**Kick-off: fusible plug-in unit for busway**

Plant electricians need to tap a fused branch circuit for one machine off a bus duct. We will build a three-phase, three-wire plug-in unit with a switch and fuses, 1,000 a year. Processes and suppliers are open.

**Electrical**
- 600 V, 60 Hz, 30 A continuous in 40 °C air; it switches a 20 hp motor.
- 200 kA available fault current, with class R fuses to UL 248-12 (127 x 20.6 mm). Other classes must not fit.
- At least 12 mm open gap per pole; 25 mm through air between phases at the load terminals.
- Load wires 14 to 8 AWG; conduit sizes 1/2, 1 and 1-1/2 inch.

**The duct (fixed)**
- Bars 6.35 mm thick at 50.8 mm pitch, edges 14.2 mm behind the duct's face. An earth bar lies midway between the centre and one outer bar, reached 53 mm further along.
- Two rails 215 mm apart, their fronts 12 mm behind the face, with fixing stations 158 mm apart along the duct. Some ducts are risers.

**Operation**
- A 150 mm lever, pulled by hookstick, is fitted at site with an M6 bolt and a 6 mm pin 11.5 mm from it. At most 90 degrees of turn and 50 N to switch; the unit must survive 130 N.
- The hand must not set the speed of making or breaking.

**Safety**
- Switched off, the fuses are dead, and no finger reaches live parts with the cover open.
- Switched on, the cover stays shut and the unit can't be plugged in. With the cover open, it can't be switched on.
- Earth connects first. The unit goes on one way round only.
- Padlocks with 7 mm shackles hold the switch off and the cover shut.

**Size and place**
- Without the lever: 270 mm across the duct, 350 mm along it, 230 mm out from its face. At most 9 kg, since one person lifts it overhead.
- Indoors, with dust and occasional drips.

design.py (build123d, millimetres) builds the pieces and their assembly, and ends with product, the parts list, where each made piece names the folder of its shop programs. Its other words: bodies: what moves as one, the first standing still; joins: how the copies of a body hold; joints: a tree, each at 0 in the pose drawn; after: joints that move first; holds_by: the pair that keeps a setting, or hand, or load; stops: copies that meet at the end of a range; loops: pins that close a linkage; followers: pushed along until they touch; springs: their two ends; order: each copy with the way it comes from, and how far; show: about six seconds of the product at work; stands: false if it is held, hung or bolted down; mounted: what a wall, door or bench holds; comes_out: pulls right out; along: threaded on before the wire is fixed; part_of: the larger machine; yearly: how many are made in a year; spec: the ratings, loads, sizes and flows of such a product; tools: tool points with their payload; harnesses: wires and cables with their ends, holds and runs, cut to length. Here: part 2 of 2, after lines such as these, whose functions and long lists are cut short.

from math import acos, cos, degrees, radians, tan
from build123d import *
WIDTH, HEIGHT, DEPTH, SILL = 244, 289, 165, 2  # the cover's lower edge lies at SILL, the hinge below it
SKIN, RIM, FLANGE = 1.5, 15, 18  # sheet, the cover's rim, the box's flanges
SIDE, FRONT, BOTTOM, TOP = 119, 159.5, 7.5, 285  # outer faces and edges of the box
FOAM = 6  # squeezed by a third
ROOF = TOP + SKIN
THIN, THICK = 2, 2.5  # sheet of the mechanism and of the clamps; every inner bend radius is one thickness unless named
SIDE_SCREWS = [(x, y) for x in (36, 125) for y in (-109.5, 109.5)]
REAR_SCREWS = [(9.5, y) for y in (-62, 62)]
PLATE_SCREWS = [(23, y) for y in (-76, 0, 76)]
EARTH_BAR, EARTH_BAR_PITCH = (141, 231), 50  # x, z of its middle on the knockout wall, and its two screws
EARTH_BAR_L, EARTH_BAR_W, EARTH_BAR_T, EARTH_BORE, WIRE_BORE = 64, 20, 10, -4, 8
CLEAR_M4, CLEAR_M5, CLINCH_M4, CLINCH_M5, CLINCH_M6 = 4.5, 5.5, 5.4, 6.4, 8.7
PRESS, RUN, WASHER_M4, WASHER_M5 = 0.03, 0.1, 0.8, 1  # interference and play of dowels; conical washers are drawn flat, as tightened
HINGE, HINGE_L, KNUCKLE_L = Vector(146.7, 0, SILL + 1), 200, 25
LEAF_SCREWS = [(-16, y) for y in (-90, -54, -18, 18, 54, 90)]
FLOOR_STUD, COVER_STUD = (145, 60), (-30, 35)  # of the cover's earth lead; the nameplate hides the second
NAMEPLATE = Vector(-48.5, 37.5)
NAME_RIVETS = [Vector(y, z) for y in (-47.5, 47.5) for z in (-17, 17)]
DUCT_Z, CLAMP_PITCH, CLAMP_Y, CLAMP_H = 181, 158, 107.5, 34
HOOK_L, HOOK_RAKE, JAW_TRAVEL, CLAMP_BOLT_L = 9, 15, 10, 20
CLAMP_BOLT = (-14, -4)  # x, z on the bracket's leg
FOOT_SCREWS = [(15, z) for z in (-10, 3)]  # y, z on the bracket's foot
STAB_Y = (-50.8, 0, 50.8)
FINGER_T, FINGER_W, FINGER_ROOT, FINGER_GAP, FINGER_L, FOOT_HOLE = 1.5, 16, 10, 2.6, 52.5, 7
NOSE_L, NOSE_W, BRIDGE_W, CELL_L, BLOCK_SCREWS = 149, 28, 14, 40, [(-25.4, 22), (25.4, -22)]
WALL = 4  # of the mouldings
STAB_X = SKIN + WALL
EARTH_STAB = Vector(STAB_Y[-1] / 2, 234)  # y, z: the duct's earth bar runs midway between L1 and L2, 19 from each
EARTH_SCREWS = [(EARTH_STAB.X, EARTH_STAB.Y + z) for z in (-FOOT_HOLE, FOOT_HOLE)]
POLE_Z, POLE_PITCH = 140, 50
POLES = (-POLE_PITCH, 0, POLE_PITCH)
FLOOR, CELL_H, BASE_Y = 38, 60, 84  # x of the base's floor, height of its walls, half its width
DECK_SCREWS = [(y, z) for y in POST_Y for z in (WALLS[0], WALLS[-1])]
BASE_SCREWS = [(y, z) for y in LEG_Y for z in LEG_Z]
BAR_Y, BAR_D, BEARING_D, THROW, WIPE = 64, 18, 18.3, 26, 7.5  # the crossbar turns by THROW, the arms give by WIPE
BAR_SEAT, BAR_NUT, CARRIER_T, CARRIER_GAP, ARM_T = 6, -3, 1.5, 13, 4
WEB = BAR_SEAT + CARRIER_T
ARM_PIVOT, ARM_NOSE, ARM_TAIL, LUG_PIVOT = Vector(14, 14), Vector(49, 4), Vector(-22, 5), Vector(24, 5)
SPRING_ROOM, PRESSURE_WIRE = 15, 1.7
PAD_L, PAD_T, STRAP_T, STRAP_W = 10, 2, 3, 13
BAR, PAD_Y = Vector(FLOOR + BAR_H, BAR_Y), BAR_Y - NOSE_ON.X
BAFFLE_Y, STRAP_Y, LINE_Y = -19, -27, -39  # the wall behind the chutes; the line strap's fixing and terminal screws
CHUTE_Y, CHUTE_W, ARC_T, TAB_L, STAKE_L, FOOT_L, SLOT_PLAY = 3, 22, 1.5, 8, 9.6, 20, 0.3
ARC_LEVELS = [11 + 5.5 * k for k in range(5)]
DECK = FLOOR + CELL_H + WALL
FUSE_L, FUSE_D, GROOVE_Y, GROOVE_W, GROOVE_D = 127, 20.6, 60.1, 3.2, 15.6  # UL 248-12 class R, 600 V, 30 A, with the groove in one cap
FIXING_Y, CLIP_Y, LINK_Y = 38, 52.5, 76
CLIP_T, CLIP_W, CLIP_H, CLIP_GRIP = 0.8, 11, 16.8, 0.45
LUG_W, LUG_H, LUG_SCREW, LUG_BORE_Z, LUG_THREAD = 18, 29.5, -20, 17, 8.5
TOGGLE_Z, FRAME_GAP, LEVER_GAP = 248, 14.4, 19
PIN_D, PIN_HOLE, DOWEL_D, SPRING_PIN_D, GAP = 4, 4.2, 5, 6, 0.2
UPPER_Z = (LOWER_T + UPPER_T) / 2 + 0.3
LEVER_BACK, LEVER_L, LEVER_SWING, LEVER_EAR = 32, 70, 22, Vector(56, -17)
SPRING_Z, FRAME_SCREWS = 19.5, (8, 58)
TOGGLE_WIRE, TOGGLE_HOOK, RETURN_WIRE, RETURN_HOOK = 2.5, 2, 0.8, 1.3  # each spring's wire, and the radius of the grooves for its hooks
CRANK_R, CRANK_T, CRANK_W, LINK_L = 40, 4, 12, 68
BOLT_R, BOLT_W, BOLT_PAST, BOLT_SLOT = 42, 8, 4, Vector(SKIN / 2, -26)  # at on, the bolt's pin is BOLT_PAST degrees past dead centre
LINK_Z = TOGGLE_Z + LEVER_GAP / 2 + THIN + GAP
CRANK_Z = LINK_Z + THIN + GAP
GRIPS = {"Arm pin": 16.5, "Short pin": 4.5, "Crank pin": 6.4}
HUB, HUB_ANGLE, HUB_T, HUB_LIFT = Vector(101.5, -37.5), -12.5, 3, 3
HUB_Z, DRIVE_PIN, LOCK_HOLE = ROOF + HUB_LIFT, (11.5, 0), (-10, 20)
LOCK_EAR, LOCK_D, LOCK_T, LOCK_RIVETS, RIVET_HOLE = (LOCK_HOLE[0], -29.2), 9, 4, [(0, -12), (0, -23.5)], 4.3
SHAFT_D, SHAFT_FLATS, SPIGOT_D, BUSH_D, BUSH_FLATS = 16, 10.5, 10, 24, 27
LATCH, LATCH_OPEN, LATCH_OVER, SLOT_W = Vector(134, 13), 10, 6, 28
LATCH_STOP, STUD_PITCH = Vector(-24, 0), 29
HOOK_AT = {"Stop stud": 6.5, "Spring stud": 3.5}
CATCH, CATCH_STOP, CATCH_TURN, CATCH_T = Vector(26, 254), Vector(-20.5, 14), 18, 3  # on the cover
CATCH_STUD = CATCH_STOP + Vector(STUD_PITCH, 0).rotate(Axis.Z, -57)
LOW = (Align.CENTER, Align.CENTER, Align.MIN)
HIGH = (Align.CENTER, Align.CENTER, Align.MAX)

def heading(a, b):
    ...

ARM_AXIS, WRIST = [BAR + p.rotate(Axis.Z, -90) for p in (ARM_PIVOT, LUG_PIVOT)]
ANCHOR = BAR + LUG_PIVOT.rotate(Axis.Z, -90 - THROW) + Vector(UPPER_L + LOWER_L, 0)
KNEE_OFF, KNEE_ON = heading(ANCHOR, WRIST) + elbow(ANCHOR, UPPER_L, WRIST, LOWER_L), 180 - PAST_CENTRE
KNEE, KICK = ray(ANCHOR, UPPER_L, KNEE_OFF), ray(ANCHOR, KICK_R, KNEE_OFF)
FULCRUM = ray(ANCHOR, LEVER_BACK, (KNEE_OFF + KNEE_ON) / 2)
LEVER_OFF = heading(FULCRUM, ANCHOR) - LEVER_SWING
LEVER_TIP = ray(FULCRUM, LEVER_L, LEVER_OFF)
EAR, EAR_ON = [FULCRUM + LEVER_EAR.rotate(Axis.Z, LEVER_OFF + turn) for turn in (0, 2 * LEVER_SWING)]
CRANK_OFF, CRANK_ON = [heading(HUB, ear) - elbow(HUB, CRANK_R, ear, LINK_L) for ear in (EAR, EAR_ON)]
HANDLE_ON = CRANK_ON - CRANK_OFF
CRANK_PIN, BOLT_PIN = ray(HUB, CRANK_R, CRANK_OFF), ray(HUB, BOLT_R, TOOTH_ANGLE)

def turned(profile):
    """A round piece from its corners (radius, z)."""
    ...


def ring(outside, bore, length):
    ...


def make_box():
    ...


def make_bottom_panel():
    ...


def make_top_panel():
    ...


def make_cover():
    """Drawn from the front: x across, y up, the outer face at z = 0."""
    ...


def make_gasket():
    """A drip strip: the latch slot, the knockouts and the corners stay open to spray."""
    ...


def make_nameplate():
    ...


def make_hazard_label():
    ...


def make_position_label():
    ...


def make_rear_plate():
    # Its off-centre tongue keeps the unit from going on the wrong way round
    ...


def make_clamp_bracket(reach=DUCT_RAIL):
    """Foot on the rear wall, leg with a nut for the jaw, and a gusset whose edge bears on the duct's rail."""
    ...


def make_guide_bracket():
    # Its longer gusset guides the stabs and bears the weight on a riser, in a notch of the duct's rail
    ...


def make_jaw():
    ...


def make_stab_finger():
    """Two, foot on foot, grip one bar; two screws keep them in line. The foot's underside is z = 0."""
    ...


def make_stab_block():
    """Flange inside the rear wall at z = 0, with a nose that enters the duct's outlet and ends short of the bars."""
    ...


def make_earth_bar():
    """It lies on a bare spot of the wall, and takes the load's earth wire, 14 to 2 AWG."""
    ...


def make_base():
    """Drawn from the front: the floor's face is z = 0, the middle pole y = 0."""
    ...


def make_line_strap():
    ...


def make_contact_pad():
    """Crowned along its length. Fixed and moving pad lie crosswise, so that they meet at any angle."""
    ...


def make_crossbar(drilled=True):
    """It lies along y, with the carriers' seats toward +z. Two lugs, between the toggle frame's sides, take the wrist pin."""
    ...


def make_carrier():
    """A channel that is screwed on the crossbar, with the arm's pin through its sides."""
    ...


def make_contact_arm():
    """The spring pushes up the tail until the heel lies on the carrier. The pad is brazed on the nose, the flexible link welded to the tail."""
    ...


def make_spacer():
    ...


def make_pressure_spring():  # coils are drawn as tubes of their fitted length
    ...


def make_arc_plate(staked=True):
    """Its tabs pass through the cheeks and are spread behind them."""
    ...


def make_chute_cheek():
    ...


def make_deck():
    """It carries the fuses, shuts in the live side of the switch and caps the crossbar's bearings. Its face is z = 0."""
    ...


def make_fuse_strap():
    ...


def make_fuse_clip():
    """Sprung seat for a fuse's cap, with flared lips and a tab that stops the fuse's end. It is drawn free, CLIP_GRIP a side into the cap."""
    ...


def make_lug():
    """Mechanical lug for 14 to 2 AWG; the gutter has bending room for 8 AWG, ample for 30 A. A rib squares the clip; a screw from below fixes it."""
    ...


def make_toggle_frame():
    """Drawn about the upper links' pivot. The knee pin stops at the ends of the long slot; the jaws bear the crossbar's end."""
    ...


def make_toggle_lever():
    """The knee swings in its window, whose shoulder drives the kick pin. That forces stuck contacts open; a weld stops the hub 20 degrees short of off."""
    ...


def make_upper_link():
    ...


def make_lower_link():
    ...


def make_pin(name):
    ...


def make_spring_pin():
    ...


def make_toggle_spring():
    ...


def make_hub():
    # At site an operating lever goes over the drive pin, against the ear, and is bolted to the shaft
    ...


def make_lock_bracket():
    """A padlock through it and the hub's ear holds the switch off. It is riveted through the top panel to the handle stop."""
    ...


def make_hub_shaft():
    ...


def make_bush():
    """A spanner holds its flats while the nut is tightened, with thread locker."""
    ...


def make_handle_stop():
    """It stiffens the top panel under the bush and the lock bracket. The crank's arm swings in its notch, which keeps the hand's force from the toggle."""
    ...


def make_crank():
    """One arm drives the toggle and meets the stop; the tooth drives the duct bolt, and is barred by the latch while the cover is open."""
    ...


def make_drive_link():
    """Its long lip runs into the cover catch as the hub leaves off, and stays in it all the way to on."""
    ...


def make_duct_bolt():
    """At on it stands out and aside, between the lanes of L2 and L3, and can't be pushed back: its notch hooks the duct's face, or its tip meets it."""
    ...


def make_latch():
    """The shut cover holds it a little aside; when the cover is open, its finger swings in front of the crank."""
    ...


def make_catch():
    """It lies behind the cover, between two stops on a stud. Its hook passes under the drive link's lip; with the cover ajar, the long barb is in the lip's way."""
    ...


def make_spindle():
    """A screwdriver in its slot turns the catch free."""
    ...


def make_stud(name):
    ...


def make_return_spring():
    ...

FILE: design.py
# Bought parts
def pan_screw(d, length, point=0):
    head_d, head_h = {4: (8, 3.1), 4.8: (9.1, 4), 5: (9.5, 3.7)}[d]
    with BuildPart() as screw:
        Cylinder(head_d / 2, head_h, align=LOW)
        fillet(screw.edges().sort_by(Axis.Z)[-1], head_h * 0.6)
        add(turned([(0, 0), (d / 2, 0), (d / 2, (point or 0.6) - length), (0.5 if point else d / 2 - 0.6, -length), (0, -length)]))
        with Locations((0, 0, head_h)), PolarLocations(0, 2, angular_range=180):
            Box(d, d / 5, head_h / 2, align=HIGH, mode=Mode.SUBTRACT)
    return screw.part


def socket_screw(d, length, head_d, head_h, key):
    with BuildPart() as screw:
        Cylinder(d / 2, length, align=HIGH)
        if head_h:
            Cylinder(head_d / 2, head_h, align=LOW)
        with BuildSketch(Plane.XY.offset(head_h)):
            RegularPolygon(key / 2, 6, major_radius=False)
        extrude(amount=-0.75 * key, mode=Mode.SUBTRACT)
    return screw.part


def hexagon(flats, height, bore=0, shank=None):
    """A nut, or with a shank (d, length) a bolt."""
    with BuildPart() as piece:
        with BuildSketch():
            RegularPolygon(flats / 2, 6, major_radius=False)
        extrude(amount=height)
        if bore:
            Hole(bore / 2)
        else:
            Cylinder(shank[0] / 2, shank[1], align=HIGH)
    return piece.part


def clinch_nut(d, hole, outside, height):  # without its knurl and groove
    return turned([(d / 2, -0.9), (hole / 2, -0.9), (hole / 2, 0), (outside / 2, 0), (outside / 2, height), (d / 2, height)])


def rivet(d, grip):
    with BuildPart() as piece:
        Cylinder(d / 2, grip, align=HIGH)
        with BuildSketch(Plane.XZ):
            for z, s in ((0, 1), (-grip, -1)):
                with BuildLine():
                    Polyline((0, z + s * 0.6 * d), (0, z), (0.875 * d, z))
                    TangentArc((0, z + s * 0.6 * d), (0.875 * d, z), tangent=(1, 0))
                make_face()
        revolve(axis=Axis.Z)
    return piece.part


def e_clip(groove, outside, t):
    with BuildPart() as clip:
        add(ring(outside, groove, t))
        with Locations((outside / 2, 0)):
            Box(outside, 0.85 * groove, t, align=LOW, mode=Mode.SUBTRACT)
    return clip.part


def rod(d, length):
    return turned([(0, 0), (d / 2, 0), (d / 2, length - d / 10), (0.4 * d, length), (0, length)])


def fuse():
    r, end, near, far = FUSE_D / 2, FUSE_L / 2, GROOVE_Y - GROOVE_W / 2, GROOVE_Y + GROOVE_W / 2
    cap = [(r - 0.6, end - 17), (r, end - 17), (r, end - 1), (r - 1, end), (0, end)]
    grooved = [*cap[:2], (r, near), (GROOVE_D / 2, near), (GROOVE_D / 2, far), (r, far), *cap[2:]]
    return turned(grooved[::-1] + [(x, -z) for x, z in cap])


def hinge_leaf(fixed):
    """Continuous hinge about the y axis; the fixed leaf holds the pin. Wide open, the cover's edge lies on that leaf's screws."""
    others = [(0, 0, (k + 0.5) * KNUCKLE_L - HINGE_L / 2) for k in range(fixed, HINGE_L // KNUCKLE_L, 2)]
    with BuildPart() as leaf:
        with Locations((-19, 0, 1.5) if fixed else (7, 0, 0.5)):
            Box(38 if fixed else 14, HINGE_L, 1.5, align=LOW)
        with Locations(Plane.XZ):
            Cylinder(3, HINGE_L)
            with Locations(*others):
                Cylinder(3.2, KNUCKLE_L + GAP, mode=Mode.SUBTRACT)
            Cylinder(1.5 if fixed else 1.55, HINGE_L, mode=Mode.ADD if fixed else Mode.SUBTRACT)
        if fixed:
            with Locations(*LEAF_SCREWS):
                Hole(CLEAR_M4 / 2)
    return leaf.part


# Places
def wall(x, y, z, turn=0):
    """A part that faces the cover: its x along +y, its y up."""
    return Plane((x, y, z), (0, 1, 0), (1, 0, 0)).location * Rot(Z=turn)


def level(point, z, turn=0):
    return Location((*tuple(point)[:2], z), turn)


def hook_ends(a, b, groove, wire):
    """The ends of a spring whose hooks go round the far sides of the pins at a and b."""
    beyond = (b - a).normalized() * (groove + wire / 2)
    return a - beyond, b + beyond


def between(a, b, pins):
    return Plane(a, Vector(pins).cross(b - a), b - a).location


FLIP, FACE = Rot(X=180), wall(DEPTH, 0, SILL)
CLAMPS = [Location((0, 0, DUCT_Z), (turn, 0, 0)) * Pos(0, -CLAMP_Y, s * CLAMP_PITCH / 2) for s in (1, -1) for turn in (0, 180)]
FOOT_PLACES = [clamp * wall(SKIN, y, z) for clamp in CLAMPS for y, z in FOOT_SCREWS]
HINGE_SCREWS = [(HINGE.X + x, y) for x, y in LEAF_SCREWS]
LOCK_PLACE = level(HUB, ROOF, HUB_ANGLE) * Pos(*LOCK_EAR)
LOCK_RIVET_PLACES = [LOCK_PLACE * Pos(x, y, LOCK_T) for x, y in LOCK_RIVETS]
STOP_PLACE = level(HUB, TOP, (CRANK_OFF + CRANK_ON) / 2)
LATCH_STUDS = [LATCH + LATCH_STOP + Vector(0, y, TOP - HOOK_AT["Stop stud"]) for y in (0, STUD_PITCH)]
CATCH_STUDS = [(FACE * Pos(CATCH + p) * Pos(Z=-SKIN - HOOK_AT["Stop stud"])).position for p in (CATCH_STOP, CATCH_STUD)]
LATCH_SPRING, CATCH_SPRING = [hook_ends(*studs, RETURN_HOOK, RETURN_WIRE) for studs in (LATCH_STUDS, CATCH_STUDS)]
TOGGLE_SPRINGS = [hook_ends(*[p + Vector(0, 0, TOGGLE_Z + z) for p in (KNEE, LEVER_TIP)], TOGGLE_HOOK, TOGGLE_WIRE) for z in (-SPRING_Z, SPRING_Z)]
AHEAD, BEHIND, LEFT, RIGHT, ABOVE, BELOW = (1, 0, 0), (-1, 0, 0), (0, -1, 0), (0, 1, 0), (0, 0, 1), (0, 0, -1)

if __name__ == "__main__":
    poles = [POLE_Z + z for z in POLES]
    carriers = [level(BAR, z, -90) for z in poles]
    pivots = [c * Pos(ARM_PIVOT) for c in carriers]
    up, down = Rot(X=-90), Rot(X=90)  # along +y and -y of a carrier
    clamp_bolts = [c * Plane.XZ.location * Pos(*CLAMP_BOLT) for c in CLAMPS]
    stabs = [wall(STAB_X, y, DUCT_Z) for y in STAB_Y]
    clips = [wall(DECK + STRAP_T, s * CLIP_Y, z, 90 - 90 * s) for s in (1, -1) for z in poles]
    link_bolts = [wall(DECK + STRAP_T, LINK_Y, z) for z in poles]
    lugs = [wall(DECK, -CLIP_Y, z) for z in poles]
    lug_bolts = [p * Pos(LUG_SCREW, 0, -WALL) * FLIP for p in lugs]
    side = Plane((EARTH_BAR[0], SKIN - SIDE, EARTH_BAR[1]), ABOVE, RIGHT).location
    wall_bolts = [side * Pos(X=s * EARTH_BAR_PITCH / 2) for s in (-1, 1)]
    bond_studs = [level(FLOOR_STUD, BOTTOM), FACE * Pos(*COVER_STUD, -SKIN) * FLIP]
    frame_bolts = [wall(FLOOR - WALL, y, TOGGLE_Z) * FLIP for y in FRAME_SCREWS]
    # The face under each washer; ring terminals take 1 more of the screw
    terminals = {"Stab": [p * Pos(0, -FOOT_HOLE, 2 * FINGER_T) for p in stabs], "Line": [wall(FLOOR + STRAP_T, LINE_Y, z) for z in poles],
                 "Fuse": [p * Pos(Z=CLIP_T) for p in clips] + link_bolts, "Earth": [wall(SKIN + 2 * FINGER_T, y, z) for y, z in EARTH_SCREWS],
                 "Wall": [p * Pos(Z=EARTH_BAR_T) for p in wall_bolts], "Bond": bond_studs,
                 "Top": [level(p, ROOF) for p in SIDE_SCREWS], "Plate": [level(p, ROOF + THIN) for p in PLATE_SCREWS]}
    over, beneath = Pos(Z=WASHER_M5), Pos(Z=-STRAP_T) * FLIP
    lever_top, crank_top = LINK_Z - GAP, CRANK_Z + CRANK_T
    pins = {  # each pin's place, at the underside of its head
        "Arm pin": [p * Pos(Z=CARRIER_GAP / 2 + CARRIER_T) for p in pivots],
        "Short pin": [level(FULCRUM, lever_top), level(FULCRUM, 2 * TOGGLE_Z - lever_top) * FLIP, level(EAR, LINK_Z + THIN), level(LATCH, ROOF)],
        "Crank pin": [level(CRANK_PIN, crank_top), level(BOLT_PIN, crank_top)]}
    pin_clips = {name: [p * Pos(Z=-GRIPS[name] - 0.62) for p in places] for name, places in pins.items()}
    catch_place = FACE * Pos(CATCH.X, CATCH.Y, -SKIN - GAP)

    bracket, guide, jaw, finger, line_strap, pad = make_clamp_bracket(), make_guide_bracket(), make_jaw(), make_stab_finger(), make_line_strap(), make_contact_pad()
    carrier, arm, spacer, pressure_spring = make_carrier(), make_contact_arm(), make_spacer(), make_pressure_spring()
    arc_plate, cheek, fuse_strap, clip, lug = make_arc_plate(), make_chute_cheek(), make_fuse_strap(), make_fuse_clip(), make_lug()
    upper_link, spring_pin, toggle_spring, return_spring = make_upper_link(), make_spring_pin(), make_toggle_spring(), make_return_spring()
    pin = {name: make_pin(name) for name in GRIPS}
    m5x8, m5x12, set_screw = pan_screw(5, 8), pan_screw(5, 12), socket_screw(6, 16, 0, 0, 3)
    tapping, short_tapping = pan_screw(4.8, 16, 3.8), pan_screw(4.8, 13, 3.8)
    washer, small_washer, small_clinch = ring(9, 5.3, WASHER_M5), ring(7, 4.3, WASHER_M4), clinch_nut(4, CLINCH_M4, 7.9, 2)
    nut, clinch, small_clip = hexagon(8, 4.7, 5), clinch_nut(5, CLINCH_M5, 8.7, 2), e_clip(3.2, 7, 0.6)

    assembly = Compound(children=[
        Pos() * make_box(),  # Box-1
        Pos(Z=BOTTOM - SKIN) * make_bottom_panel(),  # Bottom panel-1
        Pos(Z=TOP) * make_top_panel(),  # Top panel-1
        *[level(p, TOP - SKIN) * FLIP * clinch for p in SIDE_SCREWS + REAR_SCREWS],  # Flange nut
        *[p * washer for p in terminals["Top"]],  # Top washer
        *[p * m5x8 for p in [p * over for p in terminals["Top"]] + [level(p, ROOF) for p in REAR_SCREWS]],  # Top screw
        Pos(Z=ROOF) * make_rear_plate(),  # Rear plate-1
        *[level(p, TOP) * FLIP * clinch for p in PLATE_SCREWS],  # Plate nut
        *[p * washer for p in terminals["Plate"]],  # Plate washer
        *[p * over * m5x8 for p in terminals["Plate"]],  # Plate screw
        *[c * guide for c in CLAMPS[:2]],  # Guide bracket
        *[c * bracket for c in CLAMPS[2:]],  # Clamp bracket
        *[p * Pos(Z=-THICK) * FLIP * clinch_nut(6, CLINCH_M6, 11, 4) for p in clamp_bolts],  # Clamp nut
        *[p * Pos(Z=-SKIN - THICK) * FLIP * clinch for p in FOOT_PLACES],  # Bracket nut
        *[p * m5x8 for p in FOOT_PLACES],  # Bracket screw
        *[c * jaw for c in CLAMPS],  # Jaw
        *[p * Pos(Z=THICK) * hexagon(10, 4, shank=(6, CLAMP_BOLT_L)) for p in clamp_bolts],  # Clamp bolt
        wall(SKIN, 0, DUCT_Z) * make_stab_block(),  # Stab block-1
        *[p * Location((0, 0, k * FINGER_T), 180 * k) * finger for k in (0, 1) for p in stabs],  # Stab finger
        *[p * washer for p in terminals["Stab"]],  # Stab washer
        *[p * over * m5x12 for p in terminals["Stab"]],  # Stab screw
        *[p * Pos(Y=-FOOT_HOLE) * FLIP * nut for p in stabs],  # Stab nut
        *[p * Pos(0, FOOT_HOLE, 2 * FINGER_T) * short_tapping for p in stabs],  # Finger screw
        *[wall(0, y, DUCT_Z + z) * FLIP * tapping for y, z in BLOCK_SCREWS],  # Block screw
        *[wall(SKIN + k * FINGER_T, EARTH_STAB.X, EARTH_STAB.Y, 180 * k) * finger for k in (0, 1)],  # Earth finger
        *[p * washer for p in terminals["Earth"]],  # Earth washer
        *[p * over * pan_screw(5, 10) for p in terminals["Earth"]],  # Earth screw
        *[wall(0, y, z) * FLIP * clinch for y, z in EARTH_SCREWS],  # Earth nut
        side * make_earth_bar(),  # Earth bar-1
        *[p * Pos(Z=-SKIN) * FLIP * pan_screw(5, 20) for p in wall_bolts],  # Wall screw
        *[p * washer for p in terminals["Wall"]],  # Wall washer
        *[p * over * nut for p in terminals["Wall"]],  # Wall nut
        *[p * Pos(Z=-SKIN) * rod(5, 10) for p in bond_studs],  # Bond stud
        *[p * washer for p in terminals["Bond"]],  # Bond washer
        *[p * over * nut for p in terminals["Bond"]],  # Bond nut
        wall(FLOOR, 0, POLE_Z) * make_base(),  # Base-1
        *[wall(0, y, POLE_Z + z) * FLIP * tapping for y, z in BASE_SCREWS],  # Base screw
        *[wall(FLOOR, 0, z) * line_strap for z in poles],  # Line strap
        *[wall(FLOOR + STRAP_T, PAD_Y, z, 90) * pad for z in poles],  # Fixed contact
        *[p * washer for p in terminals["Line"]],  # Line washer
        *[p * over * m5x8 for p in terminals["Line"]],  # Line screw
        *[p * beneath * clinch for p in terminals["Line"]],  # Line nut
        *[wall(x + STRAP_T, y, z) * short_tapping for x, y in ((FLOOR, STRAP_Y), (DECK, FIXING_Y)) for z in poles],  # Strap screw
        wall(BAR.X, BAR.Y, POLE_Z) * make_crossbar(),  # Crossbar-1
        *[c * carrier for c in carriers],  # Carrier
        *[c * up * Pos(Z=WEB) * small_washer for c in carriers],  # Carrier washer
        *[c * up * Pos(Z=WEB + WASHER_M4) * socket_screw(4, 16, 7, 4, 3) for c in carriers],  # Carrier screw
        *[c * down * Pos(Z=-BAR_NUT) * hexagon(7, 3.2, 4) for c in carriers],  # Carrier nut
        *[c * arm for c in carriers],  # Contact arm
        *[c * Location(ARM_NOSE, THROW - WIPE) * down * pad for c in carriers],  # Moving contact
        *[c * up * Pos(Z=WEB) * pressure_spring for c in carriers],  # Pressure spring
        *[p * side_up * Pos(Z=(ARM_T + GAP) / 2) * spacer for p in pivots for side_up in (Pos(), FLIP)],  # Spacer
        *[wall(FLOOR + h, CHUTE_Y, z) * arc_plate for z in poles for h in ARC_LEVELS],  # Arc plate
        *[level((FLOOR, CHUTE_Y), z + s * (CHUTE_W + ARC_T) / 2, -90) * cheek for z in poles for s in (-1, 1)],  # Chute cheek
        wall(DECK, 0, POLE_Z) * make_deck(),  # Deck-1
        *[wall(DECK, y, POLE_Z + z) * pan_screw(4.8, 19, 3.8) for y, z in DECK_SCREWS],  # Deck screw
        *[wall(DECK, 0, z) * fuse_strap for z in poles],  # Fuse strap
        *[p * lug for p in lugs],  # Lug
        *[p * washer for p in lug_bolts],  # Lug washer
        *[p * over * m5x12 for p in lug_bolts],  # Lug fixing screw
        *[p * Pos(LUG_SCREW, 0, LUG_H + 4) * set_screw for p in lugs],  # Lug screw
        side * Pos(0, EARTH_BORE + 16, EARTH_BAR_T / 2) * up * set_screw,  # Earth bar screw-1
        *[p * clip for p in clips],  # Fuse clip
        *[p * washer for p in terminals["Fuse"]],  # Fuse washer
        *[p * over * m5x8 for p in terminals["Fuse"][:6]],  # Clip screw
        *[p * over * m5x8 for p in link_bolts],  # Link screw
        *[p * beneath * clinch for p in clips + link_bolts],  # Fuse nut
        *[Pos(DECK + STRAP_T + CLIP_H, 0, z) * up * fuse() for z in poles],  # Fuse
        level(ANCHOR, TOGGLE_Z) * make_toggle_frame(),  # Toggle frame-1
        *[wall(FLOOR + THIN, y, TOGGLE_Z) * small_clinch for y in FRAME_SCREWS],  # Frame nut
        *[p * small_washer for p in frame_bolts],  # Frame washer
        *[p * Pos(Z=WASHER_M4) * pan_screw(4, 10) for p in frame_bolts],  # Frame screw
        level(FULCRUM, TOGGLE_Z, LEVER_OFF) * make_toggle_lever(),  # Toggle lever-1
        *[level(ANCHOR, TOGGLE_Z + s * UPPER_Z, KNEE_OFF) * upper_link for s in (-1, 1)],  # Upper link
        level(KNEE, TOGGLE_Z, heading(KNEE, WRIST)) * make_lower_link(),  # Lower link-1
        level(KICK, TOGGLE_Z - 12) * rod(DOWEL_D, 24),  # Kick pin-1
        level(ANCHOR, TOGGLE_Z - 9) * rod(DOWEL_D, 18),  # Toggle pin-1
        level(WRIST, TOGGLE_Z - 7) * rod(DOWEL_D, 14),  # Wrist pin-1
        *[level(p, TOGGLE_Z) * spring_pin for p in (KNEE, LEVER_TIP)],  # Spring pin
        *[between(*ends, ABOVE) * toggle_spring for ends in TOGGLE_SPRINGS],  # Toggle spring
        *[p * pin["Arm pin"] for p in pins["Arm pin"]],  # Arm pin
        *[p * small_clip for p in pin_clips["Arm pin"]],  # Arm pin clip
        *[p * pin["Short pin"] for p in pins["Short pin"]],  # Short pin
        *[p * small_clip for p in pin_clips["Short pin"]],  # Short pin clip
        *[p * pin["Crank pin"] for p in pins["Crank pin"]],  # Crank pin
        *[p * small_clip for p in pin_clips["Crank pin"]],  # Crank pin clip
        level(HUB, HUB_Z, HUB_ANGLE) * make_hub(),  # Hub-1
        level(HUB, HUB_Z, HUB_ANGLE) * Pos(*DRIVE_PIN) * rod(6, 12),  # Drive pin-1
        level(HUB, HUB_Z) * make_hub_shaft(),  # Hub shaft-1
        level(HUB, ROOF) * make_bush(),  # Bush-1
        STOP_PLACE * make_handle_stop(),  # Handle stop-1
        level(HUB, TOP - HUB_T) * FLIP * hexagon(36, 12, BUSH_D),  # Bush nut-1
        level(HUB, CRANK_Z) * make_crank(),  # Crank-1
        level(HUB, CRANK_Z - 1.15) * e_clip(8, 16, 1),  # Shaft clip-1
        level(CRANK_PIN, LINK_Z, heading(CRANK_PIN, EAR)) * make_drive_link(),  # Drive link-1
        level(BOLT_PIN, LINK_Z, heading(BOLT_PIN, BOLT_SLOT)) * make_duct_bolt(),  # Duct bolt-1
        LOCK_PLACE * make_lock_bracket(),  # Lock bracket-1
        *[p * rivet(4, LOCK_T + SKIN + HUB_T) for p in LOCK_RIVET_PLACES],  # Lock rivet
        level(LATCH, TOP - GAP) * make_latch(),  # Latch-1
        level(LATCH_STUDS[0], TOP) * FLIP * make_stud("Stop stud"),  # Stop stud-1
        level(LATCH_STUDS[1], TOP - GAP - THICK) * FLIP * make_stud("Spring stud"),  # Spring stud-1
        *[p * return_spring for p in (between(*LATCH_SPRING, ABOVE), between(*CATCH_SPRING, AHEAD))],  # Return spring
        FACE * make_cover(),  # Cover-1
        FACE * Pos(0, HEIGHT / 2, -SKIN - FOAM) * make_gasket(),  # Gasket-1
        FACE * Pos(NAMEPLATE) * make_nameplate(),  # Nameplate-1
        *[FACE * Pos(NAMEPLATE + p) * Pos(Z=0.5) * rivet(2.5, 2) for p in NAME_RIVETS],  # Name rivet
        FACE * Pos(-69, 252) * make_hazard_label(),  # Hazard label-1
        FACE * Pos(106, 196) * make_position_label(),  # Position label-1
        FACE * Pos(CATCH) * make_spindle(),  # Spindle-1
        catch_place * make_catch(),  # Catch-1
        catch_place * Pos(Z=-CATCH_T - GAP - 0.75) * e_clip(5, 11, 0.7),  # Spindle clip-1
        FACE * Pos(CATCH + CATCH_STOP) * Pos(Z=-SKIN) * FLIP * make_stud("Stop stud"),  # Stop stud-2
        catch_place * Pos(CATCH_STUD) * Pos(Z=-CATCH_T) * FLIP * make_stud("Spring stud"),  # Spring stud-2
        Pos(HINGE) * hinge_leaf(True),  # Box leaf-1
        Pos(HINGE) * hinge_leaf(False),  # Cover leaf-1
        *[level(p, BOTTOM) * small_clinch for p in HINGE_SCREWS],  # Hinge nut
        *[level(p, HINGE.Z + 1.5) * FLIP * pan_screw(4, 6) for p in HINGE_SCREWS],  # Hinge screw
    ])


def made(material, finish, *names, **more):
    return {name: {"folder": name.lower().replace(" ", "_"), "material": material, "finish": finish, **more} for name in names}


def bought(what, *names, **more):
    return {name: {"bought": what, **more} for name in names}


PIECES = {
    **made("steel DC01", "#b9bab8 paint", "Box", "Top panel"),
    **made("steel DC01", "zinc steel", "Rear plate", "Guide bracket", "Clamp bracket", "Carrier"),
    **made("steel DC01", "zinc steel", "Arc plate", set=True),
    **made("structural steel S355", "zinc steel", "Jaw", "Hub", "Hub shaft", "Crank", "Lock bracket", "Drive link", "Duct bolt", "Latch", "Catch",
           "Toggle frame", "Toggle lever"),
    **made("structural steel S355", "#b9bab8 paint", "Handle stop"),
    **made("mild steel S235", "zinc steel", "Upper link", "Lower link", "Spring stud"),
    **made("mild steel S235", "#b9bab8 paint", "Bottom panel", "Cover", "Stop stud"),
    **made("free-cutting steel 11SMnPb30", "zinc steel", *GRIPS, "Spring pin"),
    **made("free-cutting steel 11SMnPb30", "blackened steel", "Spindle"),
    **made("brass C360", "brass", "Bush", "Spacer"),
    **made("BMC", "black plastic", "Stab block", "Base", "Deck", "Crossbar"),
    **made("vulcanised fibre", "#a03a2c plastic", "Chute cheek"),
    **made("copper ETP", "silver", "Line strap", "Fuse strap", "Contact arm"),
    **made("silver contact AgSnO2", "silver", "Fixed contact", "Moving contact", folder="contact_pad"),
    **made("phosphor bronze", "silver", "Stab finger", "Earth finger", folder="stab_finger"),
    **made("phosphor bronze", "silver", "Fuse clip", flexible=True),
    **made("aluminium 6061-T6", "aluminium", "Lug", "Earth bar"),
    **made("aluminium 5052-H32", "aluminium", "Nameplate"),
    **made("polyester film", "#d4584c plastic", "Hazard label", "Position label"),
    **made("foam", "black rubber", "Gasket"),
    **made("spring steel", "steel", "Pressure spring", "Toggle spring", "Return spring"),
    **bought("ISO7045 M4x10", "Frame screw"),
    **bought("ISO7045 M5x8", "Top screw", "Plate screw", "Bracket screw", "Line screw", "Clip screw", "Link screw"),
    **bought("ISO7045 M5x10", "Earth screw"),
    **bought("ISO7045 M5x12", "Stab screw", "Lug fixing screw"),
    **bought("ISO7045 M5x20", "Wall screw"),
    **bought("TAPPING 4.8x13", "Finger screw", "Strap screw"),
    **bought("TAPPING 4.8x16", "Block screw", "Base screw"),
    **bought("TAPPING 4.8x19", "Deck screw"),
    **bought("ISO7045 M4x6", "Hinge screw"),
    **bought("ISO4762 M4x16", "Carrier screw"),
    **bought("ISO4017 M6x20", "Clamp bolt"),
    **bought("ISO4026 M6x16", "Lug screw", "Earth bar screw"),
    **bought("ISO4032 M4", "Carrier nut"),
    **bought("ISO4032 M5", "Stab nut", "Wall nut", "Bond nut"),
    **bought("ISO4035 M24x1.5", "Bush nut"),  # with this fine thread it is sold as DIN 439
    **bought("serrated conical washer 4.3 x 7 x 0.8", "Carrier washer", "Frame washer", finish="zinc steel", material="spring steel"),
    # The top washers bite into bare spots, and bond the top panel and the hub to the box
    **bought("serrated conical washer 5.3 x 9 x 1", *[f"{name} washer" for name in ("Stab", "Line", "Fuse", "Lug", "Earth", "Wall", "Bond", "Top", "Plate")],
             finish="zinc steel", material="spring steel"),
    **bought("STUD M5x10", "Bond stud"),  # self-clinching, drawn without its flush head
    **bought("CLINCH M4", "Frame nut", "Hinge nut"),
    **bought("CLINCH M5", "Flange nut", "Plate nut", "Bracket nut", "Earth nut", "Line nut", "Fuse nut"),
    **bought("CLINCH M6", "Clamp nut"),
    **bought("ISO2338 5x24", "Kick pin"),
    **bought("ISO2338 5x18", "Toggle pin"),
    **bought("ISO2338 5x14", "Wrist pin"),
    **bought("ISO2338 6x12", "Drive pin"),
    **bought("DIN6799 3.2", *[f"{name} clip" for name in GRIPS]),
    **bought("DIN6799 5", "Spindle clip"),
    **bought("DIN6799 8", "Shaft clip"),
    **bought("RIVET 4x8.5", "Lock rivet"),
    **bought("RIVET 2.5x2", "Name rivet"),
    **bought("offset continuous hinge 1.5 thick, pin 3, leaves 38 and 14, cut to 200 and punched", "Box leaf", "Cover leaf", finish="#b9bab8 paint", material="mild steel S235"),
    **bought("cartridge fuse class RK5 600 V 30 A 200 kA, 20.6 x 127", "Fuse", finish="#d9c9a0 plastic", grams=85),
}


def copies(name, *numbers):
    """copies("Nut", 3) is Nut-1 to Nut-3; copies("Nut", 4, 6) is Nut-4 to Nut-6."""
    return [f"{name}-{k}" for k in range(numbers[0] if numbers[1:] else 1, numbers[-1] + 1)]


def put(names, way, travel=30):
    return {"put": [names] if isinstance(names, str) else names, "from": list(way), "travel": travel}


def group(name, *steps):
    return {"group": name, "steps": [{"put": [steps[0]]}, *steps[1:]]}


def at(point, z):
    return [point.X, point.Y, z]


def hinge(name, on, moves, place, axis=(0, 0, 1), **more):
    return {"name": name, "type": "hinge", "on": on, "moves": moves, "at": list(place), "axis": list(axis), **more}


def hooked(copy, first, second, ends):
    return {"copy": copy, "from": [first, list(ends[0])], "to": [second, list(ends[1])]}


PHASES = [(k + 1, POLE_Z + z) for k, z in enumerate(POLES)]
BRACKETS = copies("Guide bracket", 2) + copies("Clamp bracket", 2)
JAWS = list(enumerate((LEFT, RIGHT) * 2, 1))
KNEE_TURN, COVER_OPEN = KNEE_OFF - KNEE_ON, 169.2
SNAP_ON, KICK_OFF = 0.82, 0.55  # the shares of the handle's travel at which the toggle closes, and just before the kick pin starts to open it
SWITCHING = [step for snap, knee, end in ((SNAP_ON, KNEE_TURN, HANDLE_ON), (KICK_OFF, 0, 0)) for step in (
    {"move": {"handle": snap * HANDLE_ON}, "seconds": 0.6}, {"move": {"toggle": knee}, "seconds": 0.1}, {"move": {"handle": end}, "seconds": 0.4})]


def terminal(on, place, out, stud=AHEAD):
    return {"on": on, "by": "ring M5", "at": list(place), "out": out, "row": stud}


def lead(name, after, net, size, amps, first, last, *way):
    return {"name": name, "after": after, "ends": {"a": first, "b": last}, "runs": [["a", *way, "b"]], "wires": [[net, "a.1", "b.1", size, amps]]}


# Ring terminals lie under the washers, so each terminal's washer and screw or nut goes on with its lead
HARNESSES = [
    *[lead(f"Line lead {k}", "@stabs", f"L{k}", "AWG8 black 600 V", 30,
           terminal(f"Stab finger-{7 - k}", (STAB_X + 2 * FINGER_T, STAB_Y[-k], DUCT_Z - FOOT_HOLE), (0, -0.8, 0.6) if k == 3 else BELOW),
           {**terminal(f"Line strap-{k}", (FLOOR + STRAP_T, LINE_Y, z), LEFT), "after": "@switch"}, *way)
      for (k, z), way in zip(PHASES, ([215, [12, 30, 100], [12, -50, 90], [27, -68, 90]], [120, [11, -20, 140], [11, -50, 140], [27, -68, 140]], [58, [26, -73, 190]]))],
    *[lead(f"Flexible link {k}", "@deck", f"T{k}", "6 mm2 PTFE black", 30,
           {"on": f"Contact arm-{k}", "by": "weld", "at": [BAR.X + ARM_TAIL.Y, BAR_Y - ARM_TAIL.X, z], "out": RIGHT},
           terminal(f"Fuse strap-{k}", (DECK + STRAP_T, LINK_Y, z), RIGHT), 71, [85, 108, z]) for k, z in PHASES],
    lead("Earth lead", "Wall nut-2", "PE", "AWG10 green", 0, terminal("Earth finger-2", (SKIN + 2 * FINGER_T, *EARTH_SCREWS[0]), LEFT),
         terminal("Earth bar-1", (EARTH_BAR[0], SKIN + EARTH_BAR_T - SIDE, EARTH_BAR[1] + EARTH_BAR_PITCH / 2), BEHIND, RIGHT), 235, [8, -70, 229], [40, -105, 240]),
    lead("Cover earth lead", "@cover", "PE", "2.5 mm2 flex green-yellow", 0, terminal("Bond stud-1", (*FLOOR_STUD, BOTTOM), LEFT, ABOVE),
         terminal("Bond stud-2", (FACE * Pos(*COVER_STUD, -SKIN)).position, RIGHT, BEHIND), 135, [130, 15, 37])]

product = {
    "name": "Fusible busway plug-in unit, 30 A, 600 V",
    "yearly": 1000,
    "pieces": PIECES,
    # Loose pins and spacers count with one of the pieces that they link
    "bodies": {
        "box": ["Box-1"],
        "hub": ["Hub-1", "Drive pin-1", "Hub shaft-1", "Crank-1", "Shaft clip-1", *copies("Crank pin", 2), *copies("Crank pin clip", 2)],
        "drive link": ["Drive link-1", "Short pin-3", "Short pin clip-3"],
        "duct bolt": ["Duct bolt-1"],
        "lever": ["Toggle lever-1", "Spring pin-2"],
        "upper links": [*copies("Upper link", 2), "Kick pin-1", "Spring pin-1"],
        "lower link": ["Lower link-1"],
        "crossbar": ["Crossbar-1", "Wrist pin-1", *copies("Spacer", 6),
                     *[c for name in ("Carrier", "Carrier screw", "Carrier washer", "Carrier nut", "Arm pin", "Arm pin clip") for c in copies(name, 3)]],
        **{f"arm {k}": [f"Contact arm-{k}", f"Moving contact-{k}"] for k, z in PHASES},
        "latch": ["Latch-1", "Spring stud-1"],
        "cover": ["Cover-1", "Gasket-1", "Nameplate-1", *copies("Name rivet", 4), "Hazard label-1", "Position label-1", "Stop stud-2", "Cover leaf-1",
                  "Bond stud-2", "Bond washer-2", "Bond nut-2"],
        "catch": ["Catch-1", "Spindle-1", "Spindle clip-1", "Spring stud-2"],
        **{f"{name} {k}": [f"{piece}-{k}"] for k, out in JAWS for name, piece in (("bolt", "Clamp bolt"), ("jaw", "Jaw"))}},
    "joins": [
        ["Bottom panel-1", "Box-1", "weld"], ["Cover leaf-1", "Cover-1", "weld"], ["Handle stop-1", "Top panel-1", "weld"],  # spot welds
        ["Hub shaft-1", "Hub-1", "weld"],  # TIG from above round the spigot, dressed flush before it is tapped
        ["Stop stud-1", "Top panel-1", "weld"], ["Stop stud-2", "Cover-1", "weld"], ["Spring stud-1", "Latch-1", "weld"], ["Spring stud-2", "Catch-1", "weld"],  # stud welds; a plug weld in the cover
        # Clinch nuts and studs hold by the sheet that flows into their grooves, not by interference
        *[[c, "Box-1", "press"] for c in copies("Flange nut", 6) + copies("Earth nut", 2)], *[[c, "Top panel-1", "press"] for c in copies("Plate nut", 3)],
        *[[c, name, "press"] for k, name in enumerate(BRACKETS, 1) for c in (f"Clamp nut-{k}", *copies("Bracket nut", 2 * k - 1, 2 * k))],
        *[[c, "Bottom panel-1", "press"] for c in (*copies("Hinge nut", 6), "Bond stud-1")], ["Bond stud-2", "Cover-1", "press"],
        *[[c, "Toggle frame-1", "press"] for c in copies("Frame nut", 2)],
        *[[f"{nut}-{k + n}", f"{seat}-{k}", "press"] for k, z in PHASES
          for nut, n, seat in (("Line nut", 0, "Line strap"), ("Fuse nut", 0, "Fuse strap"), ("Fuse nut", 3, "Lug"), ("Fuse nut", 6, "Fuse strap"))],
        ["Drive pin-1", "Hub-1", "press"], ["Toggle pin-1", "Toggle frame-1", "press"], ["Spring pin-2", "Toggle lever-1", "press"],
        *[[pin, c, "press"] for pin in ("Kick pin-1", "Spring pin-1") for c in copies("Upper link", 2)],
        *[[f"{pad}-{k}", f"{seat}-{k}", "solder"] for k, z in PHASES for pad, seat in (("Fixed contact", "Line strap"), ("Moving contact", "Contact arm"))],  # silver-brazed between electrodes
        *[[plate, f"Chute cheek-{2 * k - s}", "stake"] for k, z in PHASES for s in (0, 1) for plate in copies("Arc plate", 5 * k - 4, 5 * k)],
        *[[f"Fuse-{k}", f"Fuse clip-{k + s}", "clamp"] for k, z in PHASES for s in (0, 3)],
        *[[c, "Cover-1", "glue"] for c in ("Gasket-1", "Hazard label-1", "Position label-1")]],
    "joints": [
        hinge("handle", "box", "hub", at(HUB, ROOF), range=[0, HANDLE_ON]),
        hinge("drive link", "hub", "drive link", at(CRANK_PIN, CRANK_Z)),
        hinge("duct bolt", "hub", "duct bolt", at(BOLT_PIN, CRANK_Z)),
        hinge("lever", "box", "lever", at(FULCRUM, TOGGLE_Z)),
        # No hand moves the toggle: its springs throw it, on or off
        hinge("toggle", "box", "upper links", at(ANCHOR, TOGGLE_Z), BELOW, range=[0, KNEE_TURN], after={"handle": HANDLE_ON}),
        hinge("knee", "upper links", "lower link", at(KNEE, TOGGLE_Z)),
        hinge("crossbar", "box", "crossbar", at(BAR, POLE_Z), BELOW),
        *[hinge(f"wipe {k}", "crossbar", f"arm {k}", at(ARM_AXIS, z), range=[0, WIPE + 2]) for k, z in PHASES],  # 2 degrees to spare
        # The latch is pushed aside with the cover shut; only its swing below 0 needs the cover open
        hinge("latch", "box", "latch", at(LATCH, TOP), BELOW, range=[-LATCH_OVER, LATCH_OPEN], after={"cover": COVER_OPEN}),
        # The latch holds the cover only when shut; open, it hangs on its stop below the box, which is up on the duct
        hinge("cover", "box", "cover", HINGE, RIGHT, range=[0, COVER_OPEN], after={"latch": LATCH_OPEN}, holds_by=["Latch-1", "Cover-1"]),
        hinge("release", "cover", "catch", (FACE * Pos(CATCH)).position, AHEAD, range=[0, CATCH_TURN]),
        *[{"name": f"bolt {k}", "type": "screw", "on": "box", "moves": f"bolt {k}", "at": list((CLAMPS[k - 1] * Pos(CLAMP_BOLT[0], 0, CLAMP_BOLT[1])).position),
           "axis": out, "pitch": 1, "range": [0, 360 * (CLAMP_BOLT_L - THICK)], "comes_out": True} for k, out in JAWS],
        # A slack jaw hangs on its bolt. With no duct it lies on its bracket; on a duct it stands off, wedged behind the rail
        *[{"name": f"jaw {k}", "type": "slide", "on": "box", "moves": f"jaw {k}", "at": list(CLAMPS[k - 1].position), "axis": out, "range": [0, JAW_TRAVEL],
           "after": {f"bolt {k}": 360 * JAW_TRAVEL}, "holds_by": [f"Clamp bolt-{k}", f"Jaw-{k}"]} for k, out in JAWS]],
    "loops": [
        {"between": ["drive link", "lever"], "at": at(EAR, LINK_Z), "axis": ABOVE},
        {"between": ["lower link", "crossbar"], "at": at(WRIST, TOGGLE_Z), "axis": ABOVE},
        {"between": ["duct bolt", "box"], "type": "slot", "at": at(BOLT_SLOT, LINK_Z + THIN / 2), "axis": ABOVE, "along": list((BOLT_SLOT - BOLT_PIN).normalized())}],
    "followers": [{"joint": f"wipe {k}", "between": [f"Moving contact-{k}", f"Fixed contact-{k}"], "toward": -1} for k, z in PHASES],
    "stops": [
        *[{"joint": "handle", "at": end, "between": ["Crank-1", "Handle stop-1"]} for end in (0, HANDLE_ON)],
        *[{"joint": "toggle", "at": end, "between": ["Spring pin-1", "Toggle frame-1"]} for end in (0, KNEE_TURN)],
        *[{"joint": "latch", "at": end, "between": ["Latch-1", "Stop stud-1"]} for end in (-LATCH_OVER, LATCH_OPEN)],
        *[{"joint": "cover", "at": COVER_OPEN, "between": ["Cover-1", c]} for c in copies("Hinge screw", 6)],
        *[{"joint": "release", "at": end, "between": ["Catch-1", "Stop stud-2"]} for end in (0, CATCH_TURN)]],
    "springs": [
        *[hooked(f"Toggle spring-{k}", "upper links", "lever", ends) for k, ends in enumerate(TOGGLE_SPRINGS, 1)],
        *[{"copy": f"Pressure spring-{k}", "from": ["crossbar", [BAR.X + WEB, BAR_Y, z]], "to": [f"arm {k}", [BAR.X + WEB + SPRING_ROOM, BAR_Y, z]]} for k, z in PHASES],
        hooked("Return spring-1", "box", "latch", LATCH_SPRING), hooked("Return spring-2", "cover", "catch", CATCH_SPRING)],
    "order": [
        {"put": ["Box-1"]}, put("Bottom panel-1", BELOW), put(copies("Flange nut", 6), BELOW),
        put(copies("Hinge nut", 6), ABOVE), put("Bond stud-1", BELOW), put("Bond washer-1", ABOVE), put("Bond nut-1", ABOVE),
        *[group(f"bracket {k}", name, put(f"Clamp nut-{k}", RIGHT if k % 2 else LEFT, 6), put(copies("Bracket nut", 2 * k - 1, 2 * k), BEHIND, 4))
          for k, name in enumerate(BRACKETS, 1)],
        put([f"@bracket {k}" for k in range(1, 5)], BEHIND), put(copies("Bracket screw", 8), AHEAD),
        put(["Jaw-1", "Jaw-3"], LEFT), put(["Jaw-2", "Jaw-4"], RIGHT), put(["Clamp bolt-1", "Clamp bolt-3"], LEFT), put(["Clamp bolt-2", "Clamp bolt-4"], RIGHT),
        put(copies("Earth nut", 2), BEHIND), *[{"put": [f"Earth finger-{k}"], "path": [[0, 0, 0.01], [0, y, 0], [60, 0, 0]]} for k, y in ((1, 6.1), (2, -6.1))],
        put(copies("Earth washer", 2), AHEAD), put(copies("Earth screw", 2), AHEAD),
        put(copies("Wall screw", 2), LEFT), put("Earth bar-1", RIGHT), put(copies("Wall washer", 2), RIGHT), put(copies("Wall nut", 2), RIGHT), put("Earth bar screw-1", AHEAD),
        group("stabs", "Stab block-1", put(copies("Stab nut", 3), AHEAD),
              {"put": copies("Stab finger", 3), "path": [[0, 0, 0.01], [0, 6.1, 0], [60, 0, 0]]},
              {"put": copies("Stab finger", 4, 6), "path": [[0, -6.1, 0], [60, 0, 0]]}, put(copies("Stab washer", 3), AHEAD),
              put(copies("Stab screw", 3) + copies("Finger screw", 3), AHEAD)),
        put("@stabs", AHEAD, 210), put(copies("Block screw", 2), BEHIND),
        *[group(f"strap {k}", f"Line strap-{k}", put(f"Fixed contact-{k}", AHEAD), put(f"Line nut-{k}", BEHIND)) for k, z in PHASES],
        *[group(f"arm {k}", f"Contact arm-{k}", put(f"Moving contact-{k}", BEHIND)) for k, z in PHASES],
        *[group(f"chute {k}", f"Chute cheek-{2 * k - 1}", put(copies("Arc plate", 5 * k - 4, 5 * k), ABOVE), put(f"Chute cheek-{2 * k}", ABOVE)) for k, z in PHASES],
        group("crossbar", "Crossbar-1", put(copies("Carrier nut", 3), BEHIND), put(copies("Carrier", 3), AHEAD), put(copies("Carrier washer", 3), AHEAD),
              put(copies("Carrier screw", 3), AHEAD), put(copies("Pressure spring", 3), AHEAD), put([f"@arm {k}" for k, z in PHASES] + ["Lower link-1"], AHEAD), put(copies("Spacer", 6), AHEAD),
              put(copies("Arm pin", 3) + ["Wrist pin-1"], ABOVE, 20), put(copies("Arm pin clip", 3), RIGHT)),
        # The frame's sides shut in the wrist pin
        group("toggle", "Toggle frame-1", put(copies("Frame nut", 2), AHEAD), put(copies("Upper link", 2), RIGHT), put("Toggle pin-1", ABOVE),
              put("Toggle lever-1", AHEAD, 80), put("Short pin-1", ABOVE), put("Short pin-2", BELOW), put(copies("Short pin clip", 2), BEHIND, 20), put("@crossbar", RIGHT, 60),
              put(["Kick pin-1", *copies("Spring pin", 2)], ABOVE, 50), put("Toggle spring-1", BELOW, 10), put("Toggle spring-2", ABOVE)),
        group("switch", "Base-1", put([f"@strap {k}" for k, z in PHASES], AHEAD, 70), put(copies("Line washer", 3), AHEAD, 70),
              put(copies("Strap screw", 3) + copies("Line screw", 3), AHEAD, 70), put([f"@chute {k}" for k, z in PHASES], AHEAD, 70), put("@toggle", AHEAD, 80),
              put(copies("Frame washer", 2), BEHIND), put(copies("Frame screw", 2), BEHIND)),
        put("@switch", AHEAD, 170), put(copies("Base screw", 4), BEHIND),
        *[group(f"fuse strap {k}", f"Fuse strap-{k}", put([f"Fuse nut-{k}", f"Fuse nut-{k + 6}"], BEHIND)) for k, z in PHASES],
        *[group(f"lug {k}", f"Lug-{k}", put(f"Fuse nut-{k + 3}", BEHIND), put(f"Lug screw-{k}", AHEAD)) for k, z in PHASES],
        group("deck", "Deck-1", put([f"@{name} {k}" for name in ("fuse strap", "lug") for k, z in PHASES], AHEAD), put(copies("Lug washer", 3), BEHIND),
              put(copies("Lug fixing screw", 3), BEHIND), put(copies("Strap screw", 4, 6) + copies("Fuse clip", 6), AHEAD),
              put(copies("Fuse washer", 9), AHEAD), put(copies("Clip screw", 6) + copies("Link screw", 3), AHEAD)),
        put("@deck", AHEAD, 130), put(copies("Deck screw", 4), AHEAD, 90), put(copies("Fuse", 3), AHEAD, 60),
        group("hub", "Hub-1", put("Hub shaft-1", BELOW), put("Drive pin-1", ABOVE)),
        group("latch", "Latch-1", put("Spring stud-1", BELOW)),

        group("crank", "Crank-1", put("Drive link-1", BELOW), put("Crank pin-1", ABOVE), put("Crank pin clip-1", BEHIND)),
        group("top", "Top panel-1", put(["Stop stud-1", "Handle stop-1"], BELOW), put(copies("Plate nut", 3), BELOW), put("Lock bracket-1", ABOVE), put(copies("Lock rivet", 2), ABOVE),
              put("Bush-1", ABOVE), put("Bush nut-1", BELOW), put("@hub", ABOVE, 40),
              put("@latch", BELOW), put("Short pin-4", ABOVE), put("Short pin clip-4", BEHIND), put("Return spring-1", BELOW),
              put("@crank", BELOW), put("Shaft clip-1", BEHIND)),
        {"put": ["Duct bolt-1"], "path": [list((BOLT_PIN - BOLT_SLOT) / 6), [18, 0, 0], [0, 0, 40]]}, put("@top", ABOVE, 40),
        put(copies("Top washer", 4), ABOVE), put(copies("Top screw", 6), ABOVE), put("Rear plate-1", ABOVE), put(copies("Plate washer", 3), ABOVE), put(copies("Plate screw", 3), ABOVE),
        put(["Short pin-3", "Crank pin-2"], ABOVE, 10), put(["Short pin clip-3", "Crank pin clip-2"], LEFT, 10),
        group("catch", "Catch-1", put("Spring stud-2", BEHIND)),
        group("cover", "Cover-1", put(["Cover leaf-1", "Box leaf-1"], BEHIND), put("Stop stud-2", BEHIND), put("Gasket-1", BEHIND),
              put("Bond stud-2", AHEAD), put("Bond washer-2", BEHIND), put("Bond nut-2", BEHIND),
              put(["Nameplate-1", "Hazard label-1", "Position label-1", "Spindle-1"], AHEAD), put(copies("Name rivet", 4), AHEAD),
              put("@catch", BEHIND), put("Spindle clip-1", LEFT, 10), put("Return spring-2", BEHIND)),
        # The latch is held aside while the cover goes on, and the cover is opened for its earth lead
        put("@cover", AHEAD, 50), put(copies("Hinge screw", 6), BELOW)],
    "show": [*SWITCHING, {"move": {"latch": LATCH_OPEN}, "seconds": 0.4}, {"move": {"cover": COVER_OPEN}, "seconds": 1.4}, *SWITCHING],
    "harnesses": HARNESSES,
    "stands": False,
    "mounted": BRACKETS,
    "part_of": "bus duct",
    "spec": {
        # 200 kA is what the class R fuses break; the unit itself misses it until it has stiffer pressure springs, and must then be type-tested for it
        "volts": 600, "amps": 30, "hz": 60, "ka": 200, "watts_lost": 20, "ip": 20, "size": [239, WIDTH, None], "grams": 7800,
        "mates": [["Fuse clip-1", "class R holder 600 V 30 A"], ["Stab finger-1", "duct bar 6.35"], ["Earth finger-1", "duct bar 6.35"],
                  ["Jaw-1", "duct rail"], ["Box-1", "conduit knockouts"]],
        "swap": {"pull": AHEAD, "grip": "Box-1", "release": "handle", "live": False, "tools": True},  # switched off, and the clamp bolts slackened
        "work": [{"drive": "handle", "by": "arm", "out": "lever", "travel": 2 * LEVER_SWING}],
        "loads": [{"joint": "handle", "newton_metres": 20}]}}  # 130 N on a lever 150 long
